We run mine countermeasures training and trials for several navies from small ships.
We need a tethered, remotely piloted underwater vehicle, with the gear that the ship lifts it by, to inspect mine moorings and carry inert cutting tools.

1. Six complete sets a year. Crews are waiting for the first, so use stock equipment where it exists.
2. Work at 600 m. Anything kept dry must stand one and a half times that pressure.
3. Make 6 knots ahead, and move sideways and vertically.
4. Carry two inert tools at the bow, up to 25 kg each in air, and lead a mooring line into each. It must still swim level.
5. Scan at least 100° ahead by sonar. Show the pilot both tools in poor light, and the view astern. Be easy to find at night.
6. Use our umbilical: 20 mm thick, 40 kN, with 2,500 V three-phase at up to 16 A, a separate low-power pair, a control pair and telemetry.
7. Be launched and recovered on three 32 mm ropes with nobody in the water. The lifting point must hold 36 kN. It must not let go under load or when our 6 bar air fails. Its port side will touch the ship.
8. Weigh no more than 1,500 kg with its lifting gear, and fit a deck cradle 4.5 m by 1.5 m.
9. If power is lost, stop driving and float up.
10. Live on an open deck in salt and sun, from −10 to 50 °C.
11. Two technicians must reach the electronics on deck with hand tools, lifting nothing over 40 kg.
12. This is a premium product: safe recovery comes before price. The maker is a fabrication and machining shop. It can't laminate composites, and tooling must pay for itself on six sets a year.

# The design

**What the brief loads**

At 600 m the sea presses with 60 bar, so dry housings are designed for 90 bar. I budget 1,225 kg for the vehicle and 135 kg for its lifting frame. The 36 kN lift is three times the vehicle's weight, which covers a snatch from a wave. I also allow one weight, 12 kN, sideways as it swings.

**Design decisions**

1. **A flooded hull with small dry cans.** A dry hull 880 mm across would need a wall of 9 MPa × 440 / 120 MPa = 33 mm. In aluminium that is about 620 kg over 2.6 m, before its ends. Instead the sea fills the hull. Apart from the bought sensors' and lamps' own housings, only the electronics can and the junction can are dry. Both are 280 mm across with 16 mm walls. Stress at the seal seat is 2 × 9 × 140² / (140² − 125²) = 89 MPa. About 286 kg of syntactic foam at 385 kg/m³ lifts some 475 kg.

2. **One pump drives four hydraulic thrusters.** Electric thrusters would need about 28 kW of transformer and drives in another dry can. An oil-filled induction motor runs straight from 2,500 V: 45 kW / (√3 × 2,500 × 0.85 × 0.88) = 14 A. The price is valve loss, a sea-water cooler, a frequency drive on the ship and one pump whose failure stops all four thrusters.

3. **Recovery by a central post.** Eyes at bow and stern would need a swimmer to hook on. Here the umbilical runs through the lifting frame into a hollow post, and so guides the frame down. A 396 mm mouth and a cone lead the post between four spring-extended pins.
   - Post neck: 36,000 N / 3,280 mm² = 11 MPa.
   - Pins, sharing equally: 9,000 N × 11.8 mm / 1,340 mm³ = 79 MPa in bending.
   - Six M12 foot screws: 6 kN, or 71 MPa, each from the lift. 12 kN sideways, 359 mm up, adds 2 × 4,300 N m / (6 × 0.073 m) = 19.6 kN to the worst one. That makes 304 MPa, which asks for A4-70 screws.
   - Six M8 umbilical screws: 40 kN / 6 / 36.6 mm² = 182 MPa.

   Air only withdraws the pins. Each cylinder pulls 400 N, while a hung vehicle loads each pin with 3 kN. Friction above 0.13 therefore holds it shut.

4. **A welded frame under a formed skin.** Six 20 mm aluminium ring frames, side girders and keel rails carry the load. Laminating is ruled out, and pressed metal skins would need costly tools, so the fairings are ASA sheet drawn into hollow tools. ASA moves about 2.1 mm per metre against aluminium over 30 K. Each long panel is fixed near one station and floats elsewhere on 6 mm shoulders in 11 mm holes. The back's farthest screw moves 2.1 mm, so the back's holes are slots that give 5 mm either way.

5. **Main thrusters in the tail, two more in tunnels.** This leaves the bow free for tools. Propellers clear their ducts and pipes by 3 mm. Their blade sections are symmetrical, for thrust both ways.

6. **Tools on two braced arms.** Each arm has a jaw and a bent guide for the mooring. Four lead weights come off the bow when tools go on.

**Torque and power at each axis**

- **Main thrusters:** a 25 cm³ motor gives 70 N m at 190 bar, or 11 kW at 1,500 rpm. I estimate 1.8 kN of static thrust. The propeller key presses its hub with 7,000 N / (34 × 2.4 mm) = 86 MPa. Paired 6205 bearings take the thrust.
- **Tunnel thrusters:** 5 cm³ motors give 13.5 N m, at 1,800 rpm vertically and 2,500 rpm laterally. The lateral one then needs 12.5 L/min through a valve rated at 10, so its top speed is to be tested.
- **Pump:** all four motors need 75 + 9 + 12.5 = 96.5 L/min, and it gives 105. It takes about 234 N m at 210 bar; its motor is rated at 245.
- **Sonar scan, ±60°:** starting the 9 kg array takes under 1 N m, against 10 N m.
- **Camera tilt, 20° up to 70° down:** about 0.3 N m in air, since the 1.5 kg camera's weight lies some 18 mm off the axis, against 10 N m.

**Making, at six sets a year**

- **Frames, shelves and lifting deck:** laser-cut 5052-H32, welded in a jig. Skin threads are cut after welding, so distortion doesn't move them.
- **Fairings:** drawn ASA. Sides lean 1.5° for release, and thick flats are skimmed inside to 5 mm.
- **Tailplanes:** routed ASA slab on stainless spars.
- **Tunnel mouths, lamp hoods and small fairings:** printed PETG, which needs no mould.
- **Cans, caps and bearing housings:** turned 6061-T6, hard anodised.
- **Propellers:** routed 6061-T6 plate, hard anodised in the bore too, which insulates them from their stainless shafts.
- **Lift post, shafts and pivot pins:** turned 316 stainless.
- **Fender, bumpers and linings:** EPDM rubber. The fender is on the port side.

**Bought parts**

Pump set, hydraulic motors, valves, filter, cooler, reservoir, compensators, sonar, cameras, lamps, responder, flashers, connectors, umbilical termination, foam, latch cylinders and shackles; for the ship, a frequency drive with its sine filter.

**Cables and hoses**

- The junction can splits the umbilical. The motor's 5 kV socket has a thread that no other lead fits.
- A small transformer on the low-power pair feeds the electronics, so they run on deck with the motor off.
- Two hoses run from the valve block to each thruster. Another short hose fills its bearing housing with oil held above sea pressure.

**Assembly**

1. Weld the frame, then drill and tap it.
2. Slide in the power unit from aft, then fit valves, filter, cooler and reservoir.
3. Bolt in the junction can and lift post.
4. Build the thrusters on the bench; fit the tunnel pair, sensors and hoses.
5. Fit fixed foam, belly, nose, stern, tails with their thrusters, and arms. Then fill and bleed the oil.
6. Fit the electronics can, loose floats, foam bars and back.
7. Thread the umbilical through the lifting frame, bolt it to the post, lower the frame over it and fit the latch cylinders.

For service, the lifting frame is hoisted off and the umbilical unbolted. The 120 mm hole in the back then passes over the post's 114 mm land. Eight screws free the foam bars, the floats lift out, and the can tilts out.

**Check against the brief**

1. Six a year, stock equipment: specified for motors, valves and sensors; suppliers' delivery times are to be confirmed. Payback of the fairings' forming tools, the foam's moulds and the bumpers' extrusion die: not costed.
2. 600 m: met by calculation for the cans: the wall's 89 MPa, and 2 × 1.24 × 9 × (125 / 40)² = 218 MPa at the lid's central hole, stay under 276 MPa. Sonar, camera and lamps are specified for 1,000 m. Cans, glass spheres, responder and the mast's flasher are to be tested to 90 bar.
3. 6 knots: missed as drawn; to be tested once the tailplanes are lowered. At an assumed drag coefficient of 0.4 the hull needs 1.23 kN × 3.1 m/s = 3.8 kW of useful power. The two motors give 22 kW at their shafts, but umbilical drag is unknown. Moving sideways and vertically: to be tested. The tunnels stand about 500 and 300 mm ahead of the centre of mass, so their thrust also yaws and pitches the vehicle; how the controls counter that is to be worked out.
4. Two 25 kg tools: missed for bare steel, which can't be trimmed out. Tools need floats that leave them 7.9 kg each in water. Then 15.8 kg × 1.89 m = 30 kg m, against 24 kg × 1.24 m = 30 kg m from the bow weights. At 7 kg each the bow would stand about 3° high. Level trim is to be tested, as is leading a mooring into the jaws.
5. Sonar: met, 120°. Finding it at night: to be tested; the flasher faces up and to port, and its top is only level with the back, so it is nearly awash when the vehicle floats. A second one therefore stands on a short mast at the bow, 180 mm clear of the back and sprung so that a mooring slips past it. View astern: to be tested; the stern guard is cut down to its screw heads, since 31 mm higher it would hide all that lies below level within about 14° of dead aft. It still hides what lies more than about 5° below level there. View of both tools: to be tested; the arms' brace blocks the camera's axis from about 24° to 43° down.
6. Umbilical: met for a straight pull, 40 kN, at 182 of A4-70's 450 MPa, and for running current, 14 A. A slanting pull also bends the post, and is to be worked out. The control pair carries the motor's cut-out loop. Whether the low-power pair bears 2,500 V, and telemetry is coaxial, is to be asked of the buyer. Started straight from the line, the motor would take several times that. So each set comes with a frequency drive for the ship, limited to 16 A, at some cost. It has a sine filter, or its pulses would overstress the motor's winding at the end of the long umbilical. How it joins the ship's transformer is to be agreed with the buyer, and starting is to be tested.
7. Lifting point at 36 kN: met by calculation for post, screws and the pins before they are notched, even if the aft arch's push makes it 43 kN: two pins alone would see 190 of annealed 316's 205 MPa, and the worst foot screw 318 of 450; the post's foot weld and the welded frames are to be proof-loaded. Each 32 mm rope has its thimble and shackle: met. Recovery with nobody in the water is to be tested at sea. Port fender: missed as drawn, since the port tailplane stands 177 mm farther out and would meet the ship first. The fender must stand about 250 mm farther out, to reach past the tailplane's new place too, and then be tested at sea. Air failure leaves the pins closed. Not letting go under load: missed, since it relies on friction. The post's head needs a lip that hooks the loaded pins, so that they draw only with the weight off. Its depth has to be worked out against the few millimetres that the frame can sink before its arches meet the back, and the pins' notched tips are to be recalculated.
8. Mass: budgeted at 1,360 kg, only 9% under, so the first set is to be weighed. Size: met, 3.96 m by 1.32 m, or by about 1.44 m with the tailplanes and fender set farther out.
9. Power loss: the pump stops and the valves spring to neutral, so driving stops: met. The vehicle should be only 5 to 10 kg light, less the umbilical's weight in water. That is to be asked of the buyer and trim weights taken off to suit; then floating up is to be tested in a tank.
10. Deck life: expansion met for 30 K either way on the belly, whose tightest seam closes by 1.2 of its 2 mm, and for 60 K on the back and tailplanes. The stern's crown screw would use all its 2.5 mm in 60 K, so its hole must be slotted. In round holes the back would have 0.4 mm to spare at 30 K, which 6 K more would use up, so its holes are slots, and its ends and root tips stand 5 mm off their seams. Closed slots would leave no skin beyond its end screws, so those run out through the edge. Each tailplane moves about 1.3 mm between its two spars, where plain holes give 0.5 mm. So the aft spar's hole, and its screw's, are slotted 3 mm either way, which covers 69 K. The tailplane then grows aft with the stern's skin, and the fore spar takes all the thrust: 1,720 N × 125 mm / 1,045 mm³ = 206 MPa in bending, which asks for cold-drawn bar. Sun can heat the skin well past the air's 50 °C, so that is to be tested, as are ageing and salt.
11. Service: met once the ship's ropes have taken off the lifting frame, which is too heavy for two people. The can weighs about 33 kg and the heaviest loose float 27 kg.
12. Price: not costed.

**Weaknesses still open**

- Full thrust pitches the bow down with an estimated 760 to 940 N m, against at most about 600 N m of righting moment. The pilot must apply power gently and trim with the vertical thruster. Even the 1.23 kN for 6 knots would tip it about 30°, so the tailplanes must be lowered 180 mm, as far as their shelf leaves the power unit its way in, and set about 50 mm farther out to clear the wider stern there. That takes 1.23 kN × 0.18 m = 220 N m off some 300 and leaves about 8°; what it does to the stern's hoses and foam is to be worked out. The fore spar's sleeve must then reach 50 mm farther out too, or the spar's bending rises to 1,720 N × 175 mm / 1,045 mm³ = 288 MPa. At full thrust up to 320 N m, or 32°, would remain, so the main valves' current must be limited too.
- The post stands about 135 mm aft of the centre of mass, so the stern presses up on the frame's aft arch, with up to 7.2 kN in a snatch, which is to be proof-loaded.
- A main propeller comes off only after its drive is lowered from the tailplane.
- The dry cans have no leak sensor; each must get one before release.

The model that follows lacks the latch's lip, the lowered tailplanes, the farther fender, the crown screw's slot and the leak sensors, and it isn't to be released without them.

design.py (build123d, millimetres) builds the pieces and their assembly, and ends with product, the parts list, where each made piece names the folder of its shop programs. Its other words: bodies: what moves as one, the first standing still; joins: how the copies of a body hold; joints: a tree, each at 0 in the pose drawn; after: joints that move first; holds_by: the pair that keeps a setting, or hand, or load; stops: copies that meet at the end of a range; cables: drawn only; order: each copy with the way it comes from, and how far; show: about six seconds of the product at work; stands: false if it is held, hung or bolted down; comes_out: pulls right out; yearly: how many are made in a year; spec: the ratings, loads, sizes and flows of such a product; drives: what moves each axis; tools: tool points with their payload; balances: it walks, flies, swims or balances. Part 1 of 6:

FILE: design.py
"""X runs aft from the nose, y to starboard, z up from the keel."""
from functools import cache
from math import acos, cos, hypot, pi, radians, sin, sqrt, tan
from types import SimpleNamespace

from build123d import *


# ================================================================ sizes
SKIN, SKIN_SCREW, SKIN_SCREW_HEAD = 5, 5, 11.2
HALF_BEAM, BACK_Z, SHOULDER_R, BILGE_R = 360, 882, 345, 90
CAMBER, LEAN = 2, 1.5  # degrees: fall of the back and rise of the bottom from the centreline, lean of the sides from the seam
DOME_X, DOME_Z, DOME_R, SKIRT_X, NECK_X = 215, 590, 238, 295, 255
BOW_X, STERN_X, RING_GAP, BELLY_GAP, RING_SCREW_OFF = 715, 2600, 2.5, 1, 13  # ring seams
BELLY_SEAMS = (BOW_X, 817, 1475, 1770, STERN_X)
# A drawn wall is thickest where it first meets the tool, so the flats of back and belly and the nose's rim are skimmed inside to SKIN
# ASA moves 2 mm a metre against the frame in 30 K. So each panel is fixed by countersunk screws near one station, and floats under shoulder screws elsewhere
BACK_FIXED_X, BELLY_FIXED_X, FIXED_REACH = 1605, (765, 1120, 1620, 2180), 150
FLOAT_HOLE, SHOULDER_D, SHOULDER_L = 11, 6, 5.4
BACK_GAP, BACK_SLIDE = 5, 2.5  # the back is the longest panel: its ends stand farther off the ring seams, and its float holes are drawn out into slots
SEAM_Z, SEAM_GAP, SEAM_SLOPE, KEEL_SLOPE = 265, 1.5, 5, 2.4  # the side seam at the bow ring; seam and keel rise aft
GAUGE_HOLE = (2170, 268, 100)  # x, z, diameter
LAMP_HOLE, ARM_HOLE, BEACON_HOLE, POST_HOLE, SPHERE_HOLE, WELL_HOLE = 76, 74, 66, 120, 244, 229
HOSE_HOLE, DRAIN_HOSE_HOLE, EYE_RECESS = 25, 16, (96, 72)
DRAIN_D, DRAIN_Y, DRAINS = 60, 210, (900, 1060, 1260, 1900, 2100, 2400)
COOLER_SLOT, COOLER_SLOT_Y = (220, 44), (-100, 0, 100)
TRIM_OPENING = (563, 687, -230, 230)  # under the bow's trim weights
SKID, SKID_X, SKID_HOLES, SKID_HOLE_D, SKID_EDGE_R = (220, 40, 20), (1275, 1622, 2105), (-75, 75), 20, 8  # the vehicle lies on them on deck
KEEL_RAIL_SCREW_X = (900, 1050, 1850, *(x + off for x in SKID_X for off in SKID_HOLES))
SEAM_STRAP_SCREWS = [(x, y) for x in (-16, 16) for y in (25, 130)]  # beside each cross seam, and inboard of the bilge
BOW_GIRTH = (0.04, 0.15, 0.26, 0.33, 0.45, 0.52, 0.59, 0.66, 0.73, 0.8, 0.87, 0.96)  # ring screws, as shares of the half girth
NOSE_GIRTH = (0.04, 0.15, *(0.24 + 0.04 * k for k in range(19)))  # a closer row on the nose
STERN_GIRTH = (0.06, 0.22, 0.4, 0.62, 0.78, 0.93)
SEAM_SCREW_X, SEAM_SCREW_OFF = (835, 1020, 1225, 1435, 1520, 1690, 1830, 2050, 2310, 2530), 18
GIRDER_SCREWS = [(x, -drop) for x in (-16, 16) for drop in (80, 145)]  # beside each upright seam, under the side seam
KEEL_SCREW_X, CROWN_SCREW_AT, CROWN_FALL, GUARD_SCREWS, GUARD_SEAT = (2700, 2850, 3000, 3150), (3205, 898.9), 2.5, [(28, -28), (28, 28)], 35

# Frame, welded from marine aluminium, and drilled and tapped for the skin after welding
FRAME_T, FRAME_X = 20, (1720, 2260)  # the two middle frames; the ring seams each have a pair
BED_Z, BED_T, BED_HALF, MOTOR_FOOT_T, ANODE_T = 150, 15, 320, 26, 26
KEEL_RAIL_Y, KEEL_RAIL_T, LAND = 152, 20, 5.5  # the keel rails and seam straps lie LAND inside the hull's lines, and the skin between
SEAM_RAIL_Y, SEAM_RAIL_W, SEAM_RAIL_T = 354, 70, 12
GIRDER_T, GIRDER_FOOT, GIRDER_HOLE = 10, 110, 80  # under each seam rail, down to a height over the keel; they carry bow and stern when the vehicle is snatched from the sea
GIRDER_HOLE_X = (950, 1130, 1310, 1600, 2030, 2430)
SEAM_STRAP_W, SEAM_STRAP_T, SEAM_STRAP_FLAT, KNEE_X, KNEE_TOP, SPIDER_LAP = 50, 8, 143, 1425, 290, 40
STERN_KEEL_L, STERN_KEEL_LIFT = 560, 7.4
BAY_HALF, BAY_TOP = 295, 480  # the opening through which the power unit slides in
WEB_Y, WEB_Z, DECK_PLATE_Z = 155, 600, 800  # strongback under the lift post
STRONGBACK_SCREWS = [(x, y) for x in (-220, -110, 110, 220) for y in (-WEB_Y, WEB_Y)]
FOAM_BAR_Y, FOAM_BAR_Z, FOAM_BAR_W, FOAM_BAR_H = 200, 755, 20, 30
LEDGE_Y, LEDGE_L, LEDGE_W, LEDGE_T = 250, 130, 14, 10
SHELF_T, SONAR_SHELF_Z, BEACON_SHELF_Z, STERN_SHELF_Z, CRADLE_Z = 12, 485, 810, 667, 815
TRIM_STATIONS, TRIM_WEIGHT, TRIM_HOLES = [(x, y) for x in range(1865, 2106, 120) for y in (218, -218)], (116, 110, 47), [(-30, 0), (30, 0)]
BOW_TRIM_STATIONS, TRIM_SHELF_Z = [(625, y) for y in range(-171, 172, 114)], 80
STERN_TRIM_STATIONS, STERN_TRIM_Z = [(3010, 200), (3135, 140)], 190  # to starboard, against the valve block
TRIM_AT = [*((x, y, TRIM_SHELF_Z) for x, y in BOW_TRIM_STATIONS), *((x, y, STERN_TRIM_Z) for x, y in STERN_TRIM_STATIONS), (*TRIM_STATIONS[0], BED_Z - BED_T)]
STERN_FOAM_SCREWS = [(y, z) for y in (-318, 318) for z in (200, 400)]
ANODES = [(2330, 130), (2540, 110), (1790, 250), (1790, -250)]

# Lift post and latch
POST_X, POST_FOOT_R, POST_BOLT_R, POST_BORE_R, POST_NECK_R = 2000, 90, 73, 20, 38
LATCH_Z, LATCH_STROKE, LATCH_PIN_D, LATCH_FLAT, LATCH_NOSE, LATCH_OVERTRAVEL = 1207, 20, 25, 10, 36, 16
POST_TOP, POST_TOP_R, TERMINATION_H, TERMINATION_BOLT_R, TERMINATION_GRIP, STIFFENER_ROOT = LATCH_Z + LATCH_FLAT + 32, 45, 30, 31, 10, 76
LATCH_SEAT_R, LATCH_FLAT_HALF, LATCH_FLANGE, LATCH_SCREWS, LATCH_DOWEL = 88, 42, (80, 64, 12), [(x, y) for x in (-23, 23) for y in (-23, 23)], (31, 0)
DOWEL_D, DOWEL_L, DOWEL_SUNK = 6, 20, 12  # ISO 2338

# Pressure cans
CAN_R, CAN_SEAT_R, CAN_BORE_R, CAP_T, SPIGOT_L, CAN_BOLT_R, CONNECTOR_R = 140, 125, 124, 22, 18, 132.5, 90
CAN_X, CAN_Z, CAN_L, JUNCTION_L = 815, 295, 480, 150
SADDLE_X, STRAP_W, STRAP_T, STRAP_BEND_R, STRAP_TOE = (880, 1140), 20, 3, 4, 11
CHASSIS_HOLES, EARTH_AT = [(-45, -27), (45, -27)], (0, 100)
JUNCTION_PORTS, JUNCTION_EARTH = {"motor": (0, 98), "supply": (78, 45), "data": (78, -45), "pilot": (25, -100)}, (0, -100)
TRANSFORMER_H, TRANSFORMER_THREAD = 78, 16
MOTOR_SOCKET, UMBILICAL_SOCKET = 32, 30  # threads of the two high-voltage sockets
TRAY_T, TRAY_DROP, TRAY_W, TRAY_L, TRAY_LIP, TRAY_BEND_R = 4, 50, 226, 430, 38, 5
BOARD_W, BOARD_L, BOARD_T = 100, 160, 1.6
BOARD_AT, BOARD_HOLES = [(-55, 140), (55, 140)], [(x, y) for x in (-45, 45) for y in (-75, 75)]
TERMINAL_Y, SUPPLY_X, SENSOR_X, BUS_X, OUTPUT_X = 72, -22, 2, 20, range(-37, 34, 10)  # each terminal's first pin
MODULES = {"Power supply": (-52, 330, 95, 180, 55), "Telemetry modem": (55, 290, 80, 100, 30), "Attitude sensor": (55, 385, 50, 60, 25)}  # place and size

# Hydraulic plant
MOTOR_X, MOTOR_Z, MOTOR_R, MOTOR_L, PUMP_BOLT_R, PUMP_SPLINE = 1755, 315, 160, 500, 95, 31.75
MOTOR_FEET = [(x, y) for x in (55, 445) for y in (-190, 190)]
COMPENSATOR_AT, COMPENSATOR_FEET = [(2030, -277), (2030, 277)], [(-185, 0), (185, 0)]
FILTER_AT, FILTER_FEET = (2460, 230), [(-70, 0), (70, 0)]
RELIEF_AT, RELIEF, RELIEF_SCREWS, PRESSURE_Z = (2327, 230), (60, 90, 85), [(18, -33), (18, 33)], 202
MOTOR_GLAND = (280, -110, 307)
COUPLING_DEPTH, COUPLING_FEED, PUMP_RING = 20, (15, 45), (132, 3)  # the oil space round the pump's spline; its oil way behind the flange and over the axis; the flange's O-ring
RESERVOIR_AT, RESERVOIR_R, RESERVOIR_H, RESERVOIR_FEET = (2745, 0, 130), 115, 255, [(-132, 127), (132, 127)]
COOLER_X, COOLER, COOLER_GAP, COOLER_FEET, COOLER_RISERS = 2430, (260, 400, 30), 8, [(x, y) for x in (-100, 100) for y in (-160, 160)], [(-30, -85), (50, 20)]
BLOCK_AT, BLOCK, SPOT_DEPTH, SEAT_ANGLE = (2430, -220), (260, 80, 140), 1, 15
VALVE_X, BLOCK_SCREWS = (-81, -27, 27, 81), [(x, y) for x in (-120, 120) for y in (-30, 30)]
WORK_PORT = SimpleNamespace(d=18, pitch=1.5, mouth=19.8, spot=29, thread=17, stud=14, flats=24, bore=12)  # ISO 6149 M18x1.5
MAIN_PORT = SimpleNamespace(d=27, pitch=2, mouth=29.4, spot=40, thread=22, stud=18.5, flats=32, bore=16)  # ISO 6149 M27x2
CAVITY = SimpleNamespace(d=33.34, pitch=2.117, mouth=35.5, spot=45, thread=17, stud=13, flats=38, bore=25)  # common four-way cavity, size 16-4: 1-5/16-12 UN
CAVITY_STEPS, CAVITY_DEPTH, STEP_ANGLE = [(28.6, 44.5), (27, 73), (25.42, 101.6)], 118, 30  # bored diameter and depth
PORT_DEPTH = {"A": 24.6, "P": 53.2, "B": 81.8, "T": 112}  # under each cartridge's shoulder

# Thruster pods: z runs from the spider's face toward the propeller
MAIN = SimpleNamespace(name="Main", bearing=(25, 52, 15), race=33.6, body=80, flange=125, flange_t=12, bolts=52, bolt=8, length=78, seat=28, cap_t=22, cap_bolts=33, cap_bolt=5,
                       collar=30, seal=42, hub=20, hub_d=64, hub_l=50, key=6, thread=16, spline=15.6, pilot=50, motor=96, motor_l=150, ports=(25, 65), port_off=18,
                       drain=133, feed=75, lock=(17, 30.7, 3.2), groove=(23.9, 1.3), clip_t=1.2)
SMALL = SimpleNamespace(name="Tunnel", bearing=(17, 35, 10), race=22.8, body=58, flange=92, flange_t=12, bolts=38, bolt=6, length=53, seat=20, cap_t=19, cap_bolts=23.5, cap_bolt=4,
                        collar=20, seal=28, hub=14, hub_d=48, hub_l=40, key=5, thread=12, spline=10.8, pilot=36, motor=62, motor_l=78, ports=(18, 18), port_off=12,
                        drain=43, feed=30, lock=(13, 25.4, 3), groove=(16.2, 1.1), clip_t=1)
SEAL_W, SEAL_LIP, POD_ANODE_T, MOTOR_PILOT_L = 7, 2, 25, 6
SEAT_FIT, UNDERCUT_W, UNDERCUT_DEPTH = 0.01, 2, 0.2  # the shafts' k6 bearing seats, and the grinding wheel's run-out at their shoulders
OIL_PORT, OIL_THREAD, OIL_WAY, FEED_Z, BLEED_BACK, BANJO_H = 6, 8, 3.5, -5, 12, 7  # each pod is fed low in its flange, and bled high, just behind its seal
FEED_FLAT = 0.8  # depth of the flat on the flange's rim, on which the banjo's sealing ring lies
SPIDER_T, SPLINE_TEETH, SPLINE_PLAY, SPINNER_L, SPINNER_THREAD = 15, 9, 0.25, 35, 22
MAIN_PROP, VERTICAL_PROP, LATERAL_PROP = (294, 300), (209, 190), (164, 150)  # diameter and pitch
BLADE_SPREAD, BLADE_EDGE, BLADE_ROOT_R = 0.42, 0.9, 5.2  # half chord over radius, as seen along the shaft; half the edge; root fillet
WELL_X, WELL_D, WELL_MOUTH_D, WELL_TOP_Z, WELL_FOOT_Z = 1570, 225, 280, 812, 30
LATERAL_X, LATERAL_Z, LATERAL_D, LATERAL_MOUTH_D, LATERAL_END_Y, LATERAL_SPIDER_Y, TUNNEL_WALL, MOUTH_GAP = 1360, 520, 180, 236, 312, -177, 5, 2
COLLAR_T, COLLAR_TURN, WELL_BOLT_R, LATERAL_BOLT_R, LATERAL_HALF = 15, 49, 135, 106, 102  # the pipes' flanges

# Tail: u runs aft along a main thruster's axis, v outboard
TAIL_AT, TAIL_CANT, TAIL_T, TAIL_EDGE_R = (3334, 313, 695), 17, 44, 12
TAIL_TIP_V, TRAILING_U, SPIDER_U, DUCT_AFT_U, DUCT_R, DUCT_BORE_R, DUCT_BOLT_R = 228, 215, -160, 33, 175, 150, 165
TAIL_ROOT_FORE, LEADING_EDGE = [(-160, -173), (-280, -168), (-600, -168), (-707, -195), (-721, -150)], (-425, TAIL_TIP_V)  # it ends behind the stern ring; its point belongs to the back
TAIL_ROOT_AFT = [(236, -234), (204, -213, 40), (110, -187, 200), (35, -179)]
SPARS = [(2800, 460, 430, 22), (3420, 290, 265, 28)]  # station, reach from the centreline, place of the keeper screw, diameter
SPAR_PLAY, SPAR_SKIN_PLAY = 0.5, 8  # on the diameter, in the tailplanes and in the stern fairings
SPAR_SLIDE = 3  # either way, in the slots for the aft spar and its screws, since a tailplane grows aft from its fore spar
SLEEVE_D, SLEEVE_WALL, SLEEVE_HALF = (32, 40), (4.9, 5.9), (255, 45)
SPIDER_SCREW_V, SPIDER_ARM, DUCT_SCREW_U, DUCT_SCREW_V = 86, 16, (-115, -52), 203
CLEAT_U, CLEAT_W, CLEAT_R, CLEAT_PLAY, CLEAT_SCREW_U = -240, 24, 8, 0.5, (-225, -185)
BUMPER_U, BUMPER_L, BUMPER_V, BUMPER_SCREWS = -68, 605, 205, range(-270, 271, 90)
BUMPER_EYE_U, BUMPER_EYE_D, BAY_END_U, ROUNDED_V = 35, 22, 35, (-200, 145)
STRUT_INSERT, DUCT_INSERT = (5, 8, 10), (6, 10, 14)  # inner and outer thread, length
STRIP_U, STRIP_V, STRIP_SCREWS = -65, 185.5, [(18 * k, 4 if k % 2 else -4) for k in range(-3, 4)]
BLISTER_H, BLISTER_T, BOND_LINE, BLISTER_VENTS = 56, 4, 0.1, [(-310, -30), (-310, 30)]
COVER_T, COVER_SCREWS = 6, [(-515, 0), *((u, side * v) for u, v in ((-425, 99.5), (-195, 119)) for side in (-1, 1))]  # the lower blisters come off

# Sensors
SPHERE_AT, SPHERE_R, SPHERE_FOOT_Y, NOTCH_LEAN, SPACER_D = (3037, 0, 925), 120, 142, 10, 10
FLASHER_AT, FLASHER_LEAN, FLASHER_R, FLASHER_SUNK, FLASHER_HOLE = (590, -212, 811), 36.5, 85, 18, 187
FLASHER_SCREWS = [(x, y) for x in (-18, 0, 18) for y in (-108, 108)]
RESPONDER_AT, BOW_EYE_AT, EYE_BOLT_L = (595, 105), (595, -30), 27
MAST_AT, MAST_D = (660, 40), 36
CAMERA_AT, CAMERA_DIP, CAMERA_PLATE_Y = (440, 295), 5, 94  # it looks over the arms' brace at both jaws, and tilts from 20 degrees up to 70 down
WINDOW_DIP, WINDOW_W, WINDOW_SPAN = 25, 130, (-145, 80)
LAMP_Y, LAMP_Z, LAMP_X, LAMP_D = 170, 290, 480, 70
ROTATOR_BOLT_R, HUB_BOLT_R, HUB_Z, HUB_TOP = 30, 31, 16, 54

# Bow arms: x as in the hull, s inboard of the arm's axis
ARM_Y, ARM_Z, ARM_T, ARM_EDGE_R, SOCKET_X, ARM_ROOT_X, ARM_BOLT_X = 240, 135, 60, 10, 370, 258, 395
BRACE_X, BRACE_S, BRACE_SHIM, BRACE_SEAT_S, BRACE_SEAT_D, BRACE_THREAD, ARM_BOSS = 195, 58, 1, -22, 21, 24, (64, 60, 6)
JAW_SCREWS, GUIDE_SCREW_X, GUIDE_S, GUIDE_BEND = [(-5, 40), (45, 15)], (-95, -50), 52, 38
GUIDE_X, GUIDE_W, GUIDE_T, GUIDE_R, GUIDE_REACH = (-40, -135), 56, 10, 20, 205
WHISKER_AT, WHISKER_TURN, WHISKER_L, WHISKER_T, JAW_T = (-160, -38), 221, 225, 20, 15

# Handling frame
RAIL_Y, RAIL_Z, RAIL_D, RAIL_WALL, RAIL_HALF = 282, 880, 90, 10, 750
DECK_Z, DECK_T, DECK_HALF_X, DECK_HALF_Y = 925, 12, 320, 345
ARCH_OFF, ARCH_W, ARCH_TOP, ARCH_LOW, FLANGE_T = 675, 90, (718, 336), (524, 379), 8  # each flange: height of its centre, inner radius
ARCH_PAD_T, ARCH_PAD_ARC = 12, (53, 74)
EYE_OFF, EYE_Z = 680, 1092
PIVOT_Z, BAIL_ARM, BAIL_T, BAIL_D, BAIL_LEAN, BAIL_LUG_X, BAIL_EYE = 1112, 520, 40, 110, 49, 1740, 85
PIVOT_D, BUSH_D, BUSH_FLANGE, BAIL_SHIM, BAIL_PLAY = 30, 36, 2, 4, 0.5  # at each pivot; the shims are peeled to what welding has left
HANGER_X, HANGER_T, HANGER_TOP, FENDER_Y, FENDER_Z, FENDER_D = (1800, 2240), 50, 963, -428, 594, 110
CHEEK_T, HANGER_BOLTS = 12, [(-381, 935), (-392, 835)]
TOWER_R, TOWER_T, TOWER_BOLT_R, BARREL_Z, BARREL_R, BELL_Z, BELL_TOP, BELL_R = 280, 15, 262, 1130, 95, 1290, 1455, 198
HOOP_Z, HOOP_HALF, HOOP_BEND, HOOP_D, HOOP_GAP = (1315, 1385), 190, 70, 16, 18
FUNNEL_R, FUNNEL_T, FUNNEL_THROAT_R, BARREL_BORE_R, BELL_NECK_R, BELL_THROAT_R, HOSE_EYE = 210, 4, 66, 58, 80, POST_TOP_R + 1, (185, 1220)

PITCH = {3: 0.5, 4: 0.7, 5: 0.8, 6: 1, 8: 1.25, 10: 1.5, 12: 1.75, 16: 2, 20: 2.5}
CLEAR = {3: 3.4, 4: 4.5, 5: 5.5, 6: 6.6, 8: 9, 10: 11, 12: 13.5, 16: 17.5}
FINE = 1.5  # pitch of the connectors
TAPPING_HOLE = 3.8  # for a 4.8 tapping screw in plastic
UP, DOWN, FORE, AFT, PORT, STARBOARD = (0, 0, 1), (0, 0, -1), (-1, 0, 0), (1, 0, 0), (0, -1, 0), (0, 1, 0)
SIDES = (-1, 1)  # port, starboard


# ================================================================ sketches and tools
def path(corners, closed=True):
    """Lines through corners (x, y), rounded where a corner is (x, y, radius)."""
    spots, ends = [Vector(c[0], c[1]) for c in corners], []
    for k, (corner, spot) in enumerate(zip(corners, spots)):
        if len(corner) < 3:
            ends.append([spot])
            continue
        back, on = (spots[k - 1] - spot).normalized(), (spots[(k + 1) % len(spots)] - spot).normalized()
        half, radius = acos(back.dot(on)) / 2, corner[2]
        ends.append([spot + back * radius / tan(half), spot + (back + on).normalized() * radius * (1 / sin(half) - 1), spot + on * radius / tan(half)])
    edges = []
    for k, end in enumerate(ends):
        edges += [Edge.make_three_point_arc(*end)] if len(end) == 3 else []
        after = ends[(k + 1) % len(ends)][0]
        if (closed or k < len(ends) - 1) and (after - end[-1]).length > 1e-6:
            edges.append(Edge.make_line(end[-1], after))
    return Wire(edges)


def upward(face):
    return face if face.normal_at().Z > 0 else -face


def outline(corners):
    return upward(Face(path(corners)))


def oblong(x0, x1, y0, y1, radius=0):
    return outline([(x, y, radius) if radius else (x, y) for x, y in ((x0, y0), (x1, y0), (x1, y1), (x0, y1))])


def both_sides(corners):
    """The outline of corners on +X and their mirror image."""
    return outline([*corners, *((-c[0], *c[1:]) for c in corners[::-1] if c[0])])


def profile(corners):
    """Corners (radius, z) as a sketch to revolve about Z."""
    return Plane.XZ * outline(corners)


def rod(d, z0, z1):
    return Solid.make_cylinder(d / 2, z1 - z0, Plane.XY.offset(z0))


def slab(x0, x1, y0, y1, z0, z1):
    return Solid.make_box(x1 - x0, y1 - y0, z1 - z0, Plane((x0, y0, z0)))


def drilled(d, depth):
    """A blind hole from z = 0 down, with the drill's point."""
    return Solid.revolve(profile([(0, 3), (d / 2, 3), (d / 2, -depth), (0, -depth - 0.3 * d)]), 360, Axis.Z)


def tapped(d, depth, pitch=None):
    """A blind thread from z = 0 down, drilled three pitches deeper."""
    pitch = pitch or PITCH[d]
    core, foot = round(d - pitch + 0.01, 1) / 2, -depth - 3 * pitch
    return Solid.revolve(profile([(0, 3), (d / 2, 3), (d / 2, -depth), (core, -depth), (core, foot), (0, foot - 0.6 * core)]), 360, Axis.Z)


def sink(tool, places):
    with Locations(*places):
        add(tool, mode=Mode.SUBTRACT)


def holes(d, places):
    """Holes along Z through the piece in hand."""
    with Locations(*places):
        Hole(d / 2)


def circle_of(radius, count, start=0, z=0):
    return [Pos(radius * cos(radians(a)), radius * sin(radians(a)), z) for a in (start + 360 * k / count for k in range(count))]


def aim(at, way, x=None):
    """A place at a point, with its Z along way."""
    return Plane(at, x_dir=x, z_dir=way).location


def across(x):
    """An athwartships plate from station x aft: X to starboard, Y up."""
    return aim((x, 0, 0), AFT, STARBOARD)


def along(y):
    """A fore-and-aft plate from y to port: X aft, Y up."""
    return aim((0, y, 0), PORT, AFT)


def rise(run, angle):
    return run * tan(radians(angle))


def sawn_tube(d, wall, length):
    with BuildPart() as part:
        with BuildSketch():
            Circle(d / 2)
            Circle(d / 2 - wall, mode=Mode.SUBTRACT)
        extrude(amount=length)
    return part.part


def turned(corners):
    with BuildPart() as part:
        revolve(profile(corners), Axis.Z)
    return part.part


# ================================================================ hull lines
def seam_z(x):
    return SEAM_Z + rise(x - BOW_X, SEAM_SLOPE)


def keel_z(x):
    return rise(x - BOW_X, KEEL_SLOPE)


def narrowed(beam, height):
    """The half width where a leaning side meets the cambered back or bottom."""
    return (beam - rise(height, LEAN)) / (1 - rise(rise(1, CAMBER), LEAN))


def midbody(x, inset=0):
    """A row of the parallel body: keel, knuckle and back heights; half widths at the same three; bilge and shoulder radii."""
    low, seam, top, beam = keel_z(x) + inset, seam_z(x), BACK_Z - inset, HALF_BEAM - inset
    return low, seam, top, narrowed(beam, seam - low), beam, narrowed(beam, top - seam), BILGE_R - inset, SHOULDER_R - inset


# x, fan angle, keel z, knuckle z, back z, half width low, at the knuckle and high, bilge radius, shoulder radius
NOSE_ROWS = [*((x, 0, DOME_Z - r, DOME_Z, DOME_Z + r, *[r] * 5) for x in (NECK_X - 110, NECK_X - 50, SKIRT_X + 10) for r in [DOME_R + SKIN + 1.2 + rise(x - DOME_X, LEAN)]),
             (340, 0, 322, 578, 843, 259, 262, 259, 240, 254), (368, 0, 265, 545, 850, 268, 283, 278, 203, 272),
             (397, 0, 160, 470, 856, 280, 301, 293, 160, 290), (435, 0, 68, 390, 862, 292, 317, 307, 125, 305),
             (495, 0, 21, 325, 869, 315, 336, 323, 108, 320), (590, 0, 5, 282, 877, 341, 353, 337, 96, 336),
             (BOW_X, 0, *midbody(BOW_X)), (BOW_X + 90, 0, -2.2, SEAM_Z, 884.2, 355.6, 362.2, 346.4, BILGE_R, SHOULDER_R)]
STERN_ROWS = [(STERN_X - 25, 0, *midbody(STERN_X - 25)), (STERN_X + 30, 0, *midbody(STERN_X + 30)),
              (2800, 0, keel_z(2800), 380, 886, 350, 355, 258, 88, 255), (3000, 0, keel_z(3000), 320, 902, 328, 334, 176, 85, 115),
              (3180, 0, 104, 300, 900, 253, 260, 118, 82, 65), (3265, 14, 110, 330, 895, 194, 202, 96, 75, 50),
              (3300, 42, 115, 450, 890, 140, 158, 100, 64, 45), (3316, 69, 118, 600, 887, 114, 156, 116, 56, 45),
              (3322, 90, 119, 650, 886, 106, 158, 120, 55, 45)]


def half_outline(low, knuckle, top, w_low, w, w_top, bilge, shoulder):
    """Half a hull section, from the keel round to the back: X outward, Y up."""
    camber = min(CAMBER, (w_low - bilge) / 20)
    return path([(0, low), (w_low, low + rise(w_low, camber), bilge), (w, knuckle), (w_top, top - rise(w_top, camber), shoulder), (0, top)], closed=False)


def section(row):
    half = half_outline(*row)
    return upward(Face(Wire([*half.edges(), *half.mirror(Plane.YZ).edges()])))


def faired(rows, count):
    """More rows, at even steps on curves through the given ones that never overshoot them."""
    steps = [max(b[0] - a[0], 2 * (b[1] - a[1]), 0.5 * abs(b[2] - a[2])) for a, b in zip(rows, rows[1:])]
    rates = [[(v - u) / h for u, v in zip(a, b)] for a, b, h in zip(rows, rows[1:], steps)]
    slopes = [rates[0], *([2 * p * q / (p + q) if p * q > 0 else 0 for p, q in zip(a, b)] for a, b in zip(rates, rates[1:])), rates[-1]]
    for i in range(count):
        s, k = i * sum(steps) / (count - 1), 0
        while k < len(steps) - 1 and s > steps[k]:
            s, k = s - steps[k], k + 1
        t, h = s / steps[k], steps[k]
        yield [(1 + 2 * t) * (1 - t) ** 2 * a + t * (1 - t) ** 2 * h * p + t * t * (3 - 2 * t) * b + t * t * (t - 1) * h * q
               for a, b, p, q in zip(rows[k], rows[k + 1], slopes[k], slopes[k + 1])]


def girth_points(row, count=36):
    half = half_outline(*row)
    points = [half @ (k / count) for k in range(count + 1)]
    return points if points[0].Y < points[-1].Y else points[::-1]


@cache
def nose_body():
    rings = []
    for x, _, *row in faired(NOSE_ROWS, 26):
        half = girth_points(row, 28)
        ring = [Vector(x, p.X, p.Y) for p in half] + [Vector(x, -p.X, p.Y) for p in half[-2:0:-1]]
        rings.append(Wire([Edge.make_spline(ring, periodic=True, parameters=list(range(len(ring) + 1)))]))
    return Solid.make_loft(rings)


@cache
def stern_body():
    """The port half of the stern, run on a little past the centreline; its last sections fan round the stern edge."""
    ribs = []
    for x, fan, low, knuckle, top, w_low, w, w_top, *radii in faired(STERN_ROWS, 18):
        past = 10 + fan / 9
        half = girth_points((low, knuckle, top, w_low + past, w + past, w_top + past, *radii), 60)
        rib = [Vector(x + p.X * sin(radians(fan)), past - p.X * cos(radians(fan)), p.Y) for p in half]
        ribs.append(Wire([Edge.make_spline(rib, parameters=list(range(len(rib)))), Edge.make_line(rib[-1], rib[0])]))
    return Solid.make_loft(ribs)


def skin_of(body):
    return Solid.thicken(body.faces().sort_by(SortBy.AREA)[-1], -SKIN)


def faceted(rows):
    """Flat keel, sides and back between two rows (x, section), rounded at bilge and shoulder."""
    ends = []
    for x, (low, seam, top, w_low, w, w_top, bilge, shoulder) in rows:
        half = [(0, low), (w_low, low + rise(w_low, CAMBER)), (w, seam), (w_top, top - rise(w_top, CAMBER)), (0, top)]
        ends.append([(x, y, z) for y, z in half] + [(x, -y, z) for y, z in half[3:0:-1]])
    fore, aft = ends
    body = Solid(Shell([Face(Wire.make_polygon(corners)) for corners in (fore, aft, *((fore[k - 1], fore[k], aft[k], aft[k - 1]) for k in range(8)))]))
    for radius, corners in ((bilge, (1, 7)), (shoulder, (3, 5))):
        body = body.fillet(radius, [body.edges().sort_by_distance((Vector(fore[k]) + aft[k]) / 2)[0] for k in corners])
    return body


@cache
def mid_body(x0, x1, inset=0):
    return faceted([(x, midbody(x, inset)) for x in (x0, x1)])


def seam_plane():
    return Plane((BOW_X, 0, SEAM_Z), x_dir=(1, 0, rise(1, SEAM_SLOPE)), z_dir=(-rise(1, SEAM_SLOPE), 0, 1))


def girth_seats(station, shares):
    """Seats of screws square to a section's edge, in the section's plane: port, then starboard."""
    half, seats = half_outline(*midbody(station)), []
    for side in SIDES:
        for share in shares:
            spot, way = half @ share, half % share
            seats.append(aim((side * spot.X, spot.Y, 0), (side * way.Y, -way.X, 0)))
    return seats


def ring_seats(x, station, shares):
    return [across(x) * seat for seat in girth_seats(station, shares)]


def seam_seats(above, sides=SIDES):
    """Seats of the screws above (1) or below (-1) the side seam."""
    off, lean = above * SEAM_SCREW_OFF, rise(1, LEAN)
    return [aim(seam_plane().from_local_coords(((x - BOW_X) / cos(radians(SEAM_SLOPE)), side * (HALF_BEAM - SEAM_SCREW_OFF * lean + 0.02), off)),
                Vector(0, side, 0) + seam_plane().z_dir * above * lean) for side in sides for x in SEAM_SCREW_X]


def skin_seats(x, shares):
    """Seats of screws square to the parallel body's skin, round its girth."""
    here, further, seats = half_outline(*midbody(x)), half_outline(*midbody(x + 10)), []
    for side in SIDES:
        for share in shares:
            spot, way, on = (Vector(a, side * v.X, v.Y) for a, v in ((x, here @ share), (0, here % share), (x + 10, further @ share)))
            seats.append(aim(spot, way.cross(on - spot) * side))
    return seats


def lower_side(x, side):
    """On the flat side under the seam: X aft, Y up, Z to port."""
    return Pos(x, side * HALF_BEAM, seam_z(x)) * Rot(0, -SEAM_SLOPE, 0) * Rot(90 - side * LEAN, 0, 0) * Rot(0, 0, -SEAM_SLOPE)


def under_keel_rail(x, side, tilt):
    """On the flat bottom: X aft, and Z out of the hull, tilted outboard."""
    return aim((x, side * KEEL_RAIL_Y, keel_z(x) + rise(KEEL_RAIL_Y, CAMBER)), (rise(1, KEEL_SLOPE), rise(side, tilt), -1), (1, 0, rise(1, KEEL_SLOPE)))


def on_bilge(x, side):
    """On the axis of a bilge's round, square over station x of the bottom: X outboard, Y up."""
    x -= rise(BILGE_R, KEEL_SLOPE)
    low, _, _, w_low, *_ = midbody(x)
    y = w_low - rise(BILGE_R, (90 - CAMBER - LEAN) / 2) * cos(radians(CAMBER)) - BILGE_R * sin(radians(CAMBER))
    return Pos(x, side * y, low + rise(y, CAMBER) + BILGE_R / cos(radians(CAMBER))) * Rot(0, -KEEL_SLOPE, 0) * aim((0, 0, 0), (side, 0, 0), (0, side, 0))


def strap_seats(x, side):
    """Seats of the screws in a seam strap, which lies alike at every seam."""
    turned_out = on_bilge(x, side) * Rot(0, 0, CAMBER)
    return [turned_out * aim((-inboard, -BILGE_R, off), PORT) for off, inboard in SEAM_STRAP_SCREWS]


def between(seats, x0, x1):
    return [seat for seat in seats if x0 < seat.position.X < x1]


def parted(seats, station):
    """The seats that fix a panel, and those under which it floats."""
    fixed = between(seats, station - FIXED_REACH, station + FIXED_REACH)
    return fixed, [seat for seat in seats if seat not in fixed]


# ================================================================ places
BOW_FRAME_X, STERN_FRAME_X = (BOW_X - FRAME_T, BOW_X), (STERN_X - FRAME_T, STERN_X)
BOW_FACE, STERN_FACE = BOW_FRAME_X[0], STERN_X + FRAME_T
BAYS = [(BOW_X + FRAME_T, FRAME_X[0]), (FRAME_X[0] + FRAME_T, FRAME_X[1]), (FRAME_X[1] + FRAME_T, STERN_FRAME_X[0])]
NOSE_SCREWS = ring_seats(BOW_X - FRAME_T / 2, BOW_X, NOSE_GIRTH)
STERN_SCREWS = ring_seats(STERN_X + FRAME_T / 2, STERN_X, STERN_GIRTH)
BOW_RING, STERN_RING = skin_seats(BOW_X + RING_SCREW_OFF, BOW_GIRTH), skin_seats(STERN_X - RING_SCREW_OFF, STERN_GIRTH)
CROSS_SEAMS = [(x, side) for side in SIDES for x in BELLY_SEAMS[1:-1]]
GIRDER_SEATS = [lower_side(x, side) * Pos(*spot) * Rot(90 + 90 * side, 0, 0) for x, side in CROSS_SEAMS for spot in GIRDER_SCREWS]
KEEL_RAIL_SEATS = [under_keel_rail(x, side, 0) * Pos(0, 0, 0.3) for side in SIDES for x in KEEL_RAIL_SCREW_X]
SKIDS = [under_keel_rail(x, side, CAMBER) for side in SIDES for x in SKID_X]
BACK_SCREWS = parted([s for s in BOW_RING + STERN_RING if s.position.Z > seam_z(s.position.X)] + seam_seats(1), BACK_FIXED_X)
BELLY_SEATS = [*(s for s in BOW_RING + STERN_RING if s.position.Z < seam_z(s.position.X)), *seam_seats(-1),
               *GIRDER_SEATS, *KEEL_RAIL_SEATS, *(seat for seam in CROSS_SEAMS for seat in strap_seats(*seam))]
BELLY_SCREWS = [parted(between(BELLY_SEATS, *BELLY_SEAMS[k:k + 2]), x) for k, x in enumerate(BELLY_FIXED_X)]
STERN_KEEL = Pos(STERN_FACE, 0, keel_z(STERN_FACE) + STERN_KEEL_LIFT) * Rot(0, -KEEL_SLOPE, 0)
KEEL_SCREWS = [STERN_KEEL * Pos(x - STERN_FACE, side * SEAM_SCREW_OFF, 0.8 - STERN_KEEL_LIFT) * Rot(180 + side * CAMBER, 0, 0) for side in SIDES for x in KEEL_SCREW_X]
CROWN_SCREW = Pos(CROWN_SCREW_AT[0], 0, CROWN_SCREW_AT[1]) * Rot(0, CROWN_FALL, 0)

TAILS = [Pos(TAIL_AT[0], side * TAIL_AT[1], TAIL_AT[2]) * Rot(0, 0, -side * TAIL_CANT) * Rot(90 - 90 * side, 0, 0) for side in SIDES]
TAIL_TOPS = [Pos(0, 0, side * TAIL_T / 2) * Rot(90 - 90 * side, 0, 0) for side in SIDES]  # the upper face of each tailplane, in its own frame
TAIL_FACES = [[tail * face for tail, face in zip(TAILS, faces)] for faces in (TAIL_TOPS, TAIL_TOPS[::-1])]  # upper, then lower
ON_AXIS = aim((SPIDER_U, 0, 0), AFT, STARBOARD)
MAIN_PODS = [tail * ON_AXIS for tail in TAILS]
WELL_POD, LATERAL_POD = aim((WELL_X, 0, BAY_TOP), UP, STARBOARD), aim((LATERAL_X, LATERAL_SPIDER_Y, LATERAL_Z), STARBOARD, UP)
PODS = {"Main": MAIN_PODS, "Tunnel": [WELL_POD, LATERAL_POD]}
UPRIGHT_PODS = {"Main": [place * Rot(0, 0, 90 * side) for place, side in zip(MAIN_PODS, SIDES)], "Tunnel": PODS["Tunnel"]}  # housing and cap, with X up where the pod lies level
WELL_COLLARS, LATERAL_COLLARS = ([pod * Rot(0, 180, 0), pod * Pos(0, 0, SPIDER_T)] for pod in PODS["Tunnel"])

POST = Pos(POST_X, 0, DECK_PLATE_Z + FRAME_T)
CAN = aim((CAN_X, 0, CAN_Z), AFT, STARBOARD)
JUNCTION = Pos(POST_X, 0, DECK_PLATE_Z - CAP_T - JUNCTION_L)
END_CAPS, JUNCTION_CAP = [CAN * Rot(0, 180, 0), CAN * Pos(0, 0, CAN_L)], JUNCTION * Rot(0, 180, 0)
TRAY = CAN * aim((0, -TRAY_DROP, SPIGOT_L), (0, 1, 0), (-1, 0, 0))
BOARDS = [TRAY * Pos(x, y, 8) for x, y in BOARD_AT]
MOTOR = Pos(MOTOR_X, 0, BED_Z)
PUMP = aim((MOTOR_X + MOTOR_L, 0, MOTOR_Z), AFT, STARBOARD)
JUNCTION_SEATS = {name: JUNCTION_CAP * Pos(x, y, CAP_T) for name, (x, y) in JUNCTION_PORTS.items()}
CAN_SEATS = [cap * spot for cap in END_CAPS for spot in circle_of(CONNECTOR_R, 6, 0, CAP_T)]
SUPPLY_SEATS = [CAN_SEATS[7], JUNCTION_SEATS["supply"]]
SIGNAL_SEATS = [*CAN_SEATS[:7], *CAN_SEATS[8:], JUNCTION_SEATS["data"], JUNCTION_SEATS["pilot"]]
POST_HEAD, TERMINATION_BOLTS, TERMINATION_DOWEL = Pos(POST_X, 0, POST_TOP), circle_of(TERMINATION_BOLT_R, 6, 30), (TERMINATION_BOLT_R, 0)
COUPLING_BLEED = aim((MOTOR_L - COUPLING_FEED[0], 0, MOTOR_Z - BED_Z + MOTOR_R), UP)
FOAM_BAR_X = [BOW_X + FRAME_T / 2, *(x + FRAME_T / 2 for x in FRAME_X), STERN_X - FRAME_T / 2]
LEDGES = [Pos(x, side * LEDGE_Y, BAY_TOP) for x0, x1 in BAYS[1:] for x in (x0 + LEDGE_W / 2, x1 - LEDGE_W / 2) for side in SIDES]
COOLER_TOP = Pos(COOLER_X, 0, BED_Z - BED_T)
COMPENSATORS = [Pos(x, y, BED_Z) * Rot(0, 0, 180 * (y > 0)) for x, y in COMPENSATOR_AT]
VALVE_BLOCK = Pos(*BLOCK_AT, BED_Z + BLOCK[2])
CAVITIES = [Pos(x, 0, -SPOT_DEPTH) for x in VALVE_X]
WORK_PORTS = [cavity * aim((0, side * (BLOCK[1] / 2 - SPOT_DEPTH), -PORT_DEPTH[port]), (0, side, 0), UP) for cavity in CAVITIES for side, port in ((1, "A"), (-1, "B"))]
END_PORTS = [[aim((end * (BLOCK[0] / 2 - SPOT_DEPTH), 0, -SPOT_DEPTH - PORT_DEPTH[port]), (end, 0, 0), STARBOARD) for port in "PT"] for end in (-1, 1)]
LINE_PORTS, PLUGGED_PORTS = (END_PORTS[1][0], END_PORTS[0][1]), (END_PORTS[0][0], END_PORTS[1][1])  # pressure enters aft and the return leaves forward, so each elbow has room to turn

ROTATORS = [Pos(DOME_X, 0, SONAR_SHELF_Z), aim((CAMERA_AT[0], CAMERA_PLATE_Y, CAMERA_AT[1]), PORT, AFT) * Rot(0, 0, CAMERA_DIP)]
FLASHER = Pos(*FLASHER_AT) * Rot(FLASHER_LEAN, 0, 0)
LAMP_HOODS, STERN_GUARD = [Pos(325, side * 222, 368) for side in SIDES], Pos(3370, 0, 932)
ARMS = [Pos(0, side * ARM_Y, ARM_Z) * Rot(90 + 90 * side, 0, 0) for side in SIDES]

TOWER = Pos(POST_X, 0, 0)
ENDS = [TOWER * Rot(0, 0, 180), TOWER]  # the handling frame's fore and aft halves are alike
DECK_TOP = DECK_Z + DECK_T
BAIL = Pos(0, 0, PIVOT_Z) * Rot(BAIL_LEAN, 0, 0)
BAIL_HALF = DECK_HALF_X + BUSH_FLANGE + BAIL_SHIM + BAIL_PLAY
LATCHES = {"port latch": PORT, "starboard latch": STARBOARD, "fore latch": FORE, "aft latch": AFT}
PLUNGERS = [aim(Vector(POST_X, 0, LATCH_Z) + Vector(out) * LATCH_SEAT_R, out, UP) for out in LATCHES.values()]
SHACKLES = [aim((POST_X - EYE_OFF, 0, EYE_Z), (-1, 0, 1.5), STARBOARD), aim((POST_X + EYE_OFF, 0, EYE_Z), (1, 0, 1.9), STARBOARD),
            BAIL * aim((BAIL_LUG_X, 0, BAIL_ARM + BAIL_EYE), UP, STARBOARD)]


# ================================================================ fairings
def screw_hole():
    """Countersunk for ISO 10642."""
    foot = (CLEAR[SKIN_SCREW] - SKIN_SCREW_HEAD) / 2
    return rod(CLEAR[SKIN_SCREW], -9, foot) + Solid.make_loft([Wire.make_circle(SKIN_SCREW_HEAD / 2 + z, Plane.XY.offset(z)) for z in (foot, 0, -foot)])


def skin_holes(fixed, floating):
    if fixed:
        sink(screw_hole(), fixed)
    if floating:
        sink(rod(FLOAT_HOLE, -9, 3), floating)


def float_slot(fore, aft):
    """A float hole drawn out along X."""
    half = FLOAT_HOLE / 2
    with BuildPart() as part:
        extrude(Pos(0, 0, -9) * oblong(-half - fore, half + aft, -half, half, half), 12)
    return part.part


def facing_aft(seat):
    """The same seat, turned so that its X runs aft."""
    out = Plane(seat).z_dir
    return aim(seat.position, out, out.cross(Vector(AFT)).cross(out))


def camera_window():
    """Square to the middle of the camera's sweep."""
    return Pos(CAMERA_AT[0], 0, CAMERA_AT[1]) * Rot(0, -WINDOW_DIP, 0) * aim((0, 0, 0), FORE, PORT) * oblong(-WINDOW_W / 2, WINDOW_W / 2, *WINDOW_SPAN, 40)


def trim_opening():
    return oblong(*TRIM_OPENING, 12)


def eye_recess():
    length, width = EYE_RECESS
    return Pos(*BOW_EYE_AT, 800) * oblong(-length / 2, length / 2, -width / 2, width / 2, 12)


def cooler_slots():
    length, width = COOLER_SLOT
    return [Pos(COOLER_X, y) * oblong(-length / 2, length / 2, -width / 2, width / 2, 20) for y in COOLER_SLOT_Y]


def make_nose_fairing():
    """One shell from the dome's neck to the bow ring, with the chin's openings."""
    with BuildPart() as part:
        add(skin_of(nose_body()))
        add(slab(NECK_X, BOW_X, -500, 500, -100, 1000), mode=Mode.INTERSECT)
        extrude(camera_window(), 120, mode=Mode.SUBTRACT)
        extrude(trim_opening(), 40, mode=Mode.SUBTRACT)
        sink(rod(LAMP_HOLE, 0, 220), [aim((NECK_X, side * LAMP_Y, LAMP_Z), AFT) for side in SIDES])
        sink(rod(ARM_HOLE, 0, 300), [aim((NECK_X, side * ARM_Y, ARM_Z), AFT) for side in SIDES])
        sink(rod(BEACON_HOLE, 800, 900), [RESPONDER_AT])
        sink(rod(MAST_D + 8, 800, 900), [MAST_AT])
        extrude(eye_recess(), 100, mode=Mode.SUBTRACT)
        sink(rod(FLASHER_HOLE, -45, 20), [FLASHER])
        sink(screw_hole(), NOSE_SCREWS)
    return part.part


def dome_body(inset, skirt):
    radius = DOME_R - inset
    with BuildPart() as part:
        with BuildSketch(Plane.XZ):
            with BuildLine():
                cap = CenterArc((0, 0), radius, LEAN, 90 - LEAN)
                Polyline(cap @ 0, (radius / cos(radians(LEAN)) + rise(skirt, LEAN), -skirt), (0, -skirt), cap @ 1)
            make_face()
        revolve(axis=Axis.Z)
    return part.part


def make_sonar_dome():
    """Sound-transparent cap; its skirt is bedded in the neck."""
    with BuildPart() as part:
        add(dome_body(0, SKIRT_X - DOME_X))
        add(dome_body(SKIN, SKIRT_X - DOME_X + 5), mode=Mode.SUBTRACT)
    return part.part


def make_back_fairing():
    """The rounded back, down to the side seams."""
    with BuildPart() as part:
        add(mid_body(BOW_X + BACK_GAP, STERN_X - BACK_GAP))
        add(mid_body(BOW_X - 5, STERN_X + 5, SKIN), mode=Mode.SUBTRACT)
        split(bisect_by=seam_plane(), keep=Keep.TOP)
        sink(rod(WELL_MOUTH_D + 1, 800, 900), [(WELL_X, 0)])
        sink(rod(POST_HOLE, 800, 900), [(POST_X, 0)])
        sink(rod(LATERAL_MOUTH_D + 1, -400, 400), [aim((LATERAL_X, 0, LATERAL_Z), PORT, DOWN)])
        fixed, floating = BACK_SCREWS
        skin_holes(fixed, [])
        ends = (BOW_X, BOW_X + 2 * RING_SCREW_OFF, STERN_X - 2 * RING_SCREW_OFF, STERN_X)
        runs = ((RING_SCREW_OFF, BACK_SLIDE), (BACK_SLIDE, BACK_SLIDE), (BACK_SLIDE, RING_SCREW_OFF))  # the end screws' slots run out through the edge
        for x0, x1, run in zip(ends, ends[1:], runs):
            sink(float_slot(*run), [facing_aft(seat) for seat in between(floating, x0, x1)])
    return part.part


def belly_panel(k):
    x0, x1 = BELLY_SEAMS[k:k + 2]
    with BuildPart() as part:
        add(mid_body(max(x0 + BELLY_GAP, BOW_X + RING_GAP), min(x1 - BELLY_GAP, STERN_X - RING_GAP)))
        add(mid_body(x0 - 5, x1 + 5, SKIN), mode=Mode.SUBTRACT)
        split(bisect_by=seam_plane().offset(-SEAM_GAP), keep=Keep.BOTTOM)
        sink(rod(WELL_HOLE, 0, 100), [(WELL_X, 0)])
        sink(rod(DRAIN_D, 0, 120), [(x, side * DRAIN_Y) for x in DRAINS for side in SIDES])
        sink(rod(GAUGE_HOLE[2], 300, 400), [aim((GAUGE_HOLE[0], 0, GAUGE_HOLE[1]), PORT, UP)])
        for slot in cooler_slots():
            extrude(slot, 120, mode=Mode.SUBTRACT)
        skin_holes(*BELLY_SCREWS[k])
    return part.part


def make_bow_belly_panel():
    return belly_panel(0)


def make_fore_belly_panel():
    return belly_panel(1)


def make_mid_belly_panel():
    return belly_panel(2)


def make_aft_belly_panel():
    return belly_panel(3)


def make_skid():
    """Bonded to the belly under a keel rail, which takes its load; two of the skin's screws are driven through it"""
    length, width, height = SKID
    with BuildPart() as part:
        extrude(oblong(-length / 2, length / 2, -width / 2, width / 2, 18), height)
        fillet(part.faces().sort_by(Axis.Z)[-1].edges(), SKID_EDGE_R)
        holes(SKID_HOLE_D, [(x, 0) for x in SKID_HOLES])
    return part.part


def hose_u(pod=MAIN):
    return [SPIDER_U - pod.flange_t - pod.motor_l - port for port in pod.ports]


DRAIN_U = SPIDER_U - MAIN.flange_t - MAIN.drain

def make_port_stern_fairing():
    with BuildPart() as part:
        add(skin_of(stern_body()))
        add(slab(STERN_X + 0.5, 3600, -500, -0.5, 0, 1000), mode=Mode.INTERSECT)
        sink(rod(SPHERE_HOLE, -80, 20), [Pos(*SPHERE_AT) * Rot(NOTCH_LEAN, 0, 0)])
        sink(rod(SPACER_D + 5, 850, 950), [(SPHERE_AT[0], -SPHERE_FOOT_Y)])
        for x, *_, d in SPARS:
            sink(rod(d + SPAR_SKIN_PLAY, 0, 400), [aim((x, 0, TAIL_AT[2]), PORT)])
        sink(rod(HOSE_HOLE, -220, -120), [TAILS[0] * aim((u, 0, 0), STARBOARD) for u in hose_u()])
        sink(rod(DRAIN_HOSE_HOLE, -220, -120), [TAILS[0] * aim((DRAIN_U, 0, 0), STARBOARD)])
        skin_holes(STERN_SCREWS[:len(STERN_GIRTH)], [*KEEL_SCREWS[:len(KEEL_SCREW_X)], CROWN_SCREW])
        sink(rod(TAPPING_HOLE, -65, 0), [STERN_GUARD * Pos(*GUARD_SCREWS[0])])
    return part.part


def make_starboard_stern_fairing():
    with BuildPart() as part:
        add(make_port_stern_fairing().mirror(Plane.XZ))
    return part.part


def make_port_lamp_hood():
    """Keeps the lamp's glare out of the camera's water; it is bonded to the nose along its roof and its broad root. z = 0 is its roof."""
    with BuildPart() as part:
        extrude(outline([(0, 72), (0, 0), (62, -88), (78, -94), (88, -94), (88, 72)]), -140)
        extrude(Pos(0, 0, -8) * outline([(-5, 80), (-5, 8), (8, 8), (52, -54), (90, -16), (90, 80)]), -140, mode=Mode.SUBTRACT)
        extrude(aim((0, 0, 0), (-88, -62, 0), (62, -88, 0)) * outline([(-20, -66), (95, -141), (-20, -141)]), 60, both=True, mode=Mode.SUBTRACT)
        add(LAMP_HOODS[0].inverse() * nose_body(), mode=Mode.SUBTRACT)
    return part.part


def make_starboard_lamp_hood():
    with BuildPart() as part:
        add(make_port_lamp_hood().mirror(Plane.XZ))
    return part.part


def make_stern_guard():
    """The white cap over the top of the stern edge, screwed to both halves. It ends level with its screws' heads, for the view astern; z = 0 is 31 mm over its top."""
    with BuildPart() as part:
        loft([Pos(0, 0, z) * outline([(0, -w), (tip, -w + 22, 60), (tip, w - 22, 60), (0, w)]) for z, w, tip in ((-142, 100, 96), (-31, 87.5, 80.4))], ruled=True)
        split(bisect_by=Plane.XZ)
        add(STERN_GUARD.inverse() * stern_body(), mode=Mode.SUBTRACT)
        add(slab(40, 120, -36, 5, -150, -50), mode=Mode.SUBTRACT)  # the stern edge comes out here
        mirror(about=Plane.XZ)
        holes(5.5, GUARD_SCREWS)
        sink(rod(11, -GUARD_SEAT, 0), GUARD_SCREWS)
    return part.part


# ================================================================ frame
def frame_plate(station, inset):
    """The hull's section, with notches for the seam rails."""
    notch = SEAM_RAIL_W / 2 + 3
    with BuildSketch() as sketch:
        add(section(midbody(station, SKIN + inset)))
        with Locations(*[(side * (SEAM_RAIL_Y - SEAM_RAIL_T + 15), seam_z(station - FRAME_T / 2)) for side in SIDES]):
            Rectangle(30, 2 * notch, mode=Mode.SUBTRACT)
    return sketch.sketch


def foam_bar_slot(side):
    half = FOAM_BAR_W / 2 + 0.5
    return oblong(side * FOAM_BAR_Y - half, side * FOAM_BAR_Y + half, FOAM_BAR_Z, BACK_Z)


def foam_bar_seats():
    """A frame's notches and threads for the foam bars."""
    for side in SIDES:
        extrude(foam_bar_slot(side), FRAME_T, mode=Mode.SUBTRACT)
    sink(tapped(6, 18), [aim((side * FOAM_BAR_Y, FOAM_BAR_Z, FRAME_T / 2), (0, 1, 0)) for side in SIDES])


def ring_threads(x, seats):
    """In a frame whose fore face is at station x."""
    sink(tapped(SKIN_SCREW, 14), [across(x).inverse() * seat * Pos(0, 0, -SKIN) for seat in seats])


def bow_ring(plate, x, seats):
    with BuildPart() as part:
        extrude(plate, FRAME_T)
        extrude(oblong(-120, 120, 170, 410, 40), FRAME_T, mode=Mode.SUBTRACT)
        extrude(oblong(-170, 170, 540, 780, 70), FRAME_T, mode=Mode.SUBTRACT)
        holes(130, [(side * 225, 450) for side in SIDES])
        ring_threads(x, seats)
    return part.part
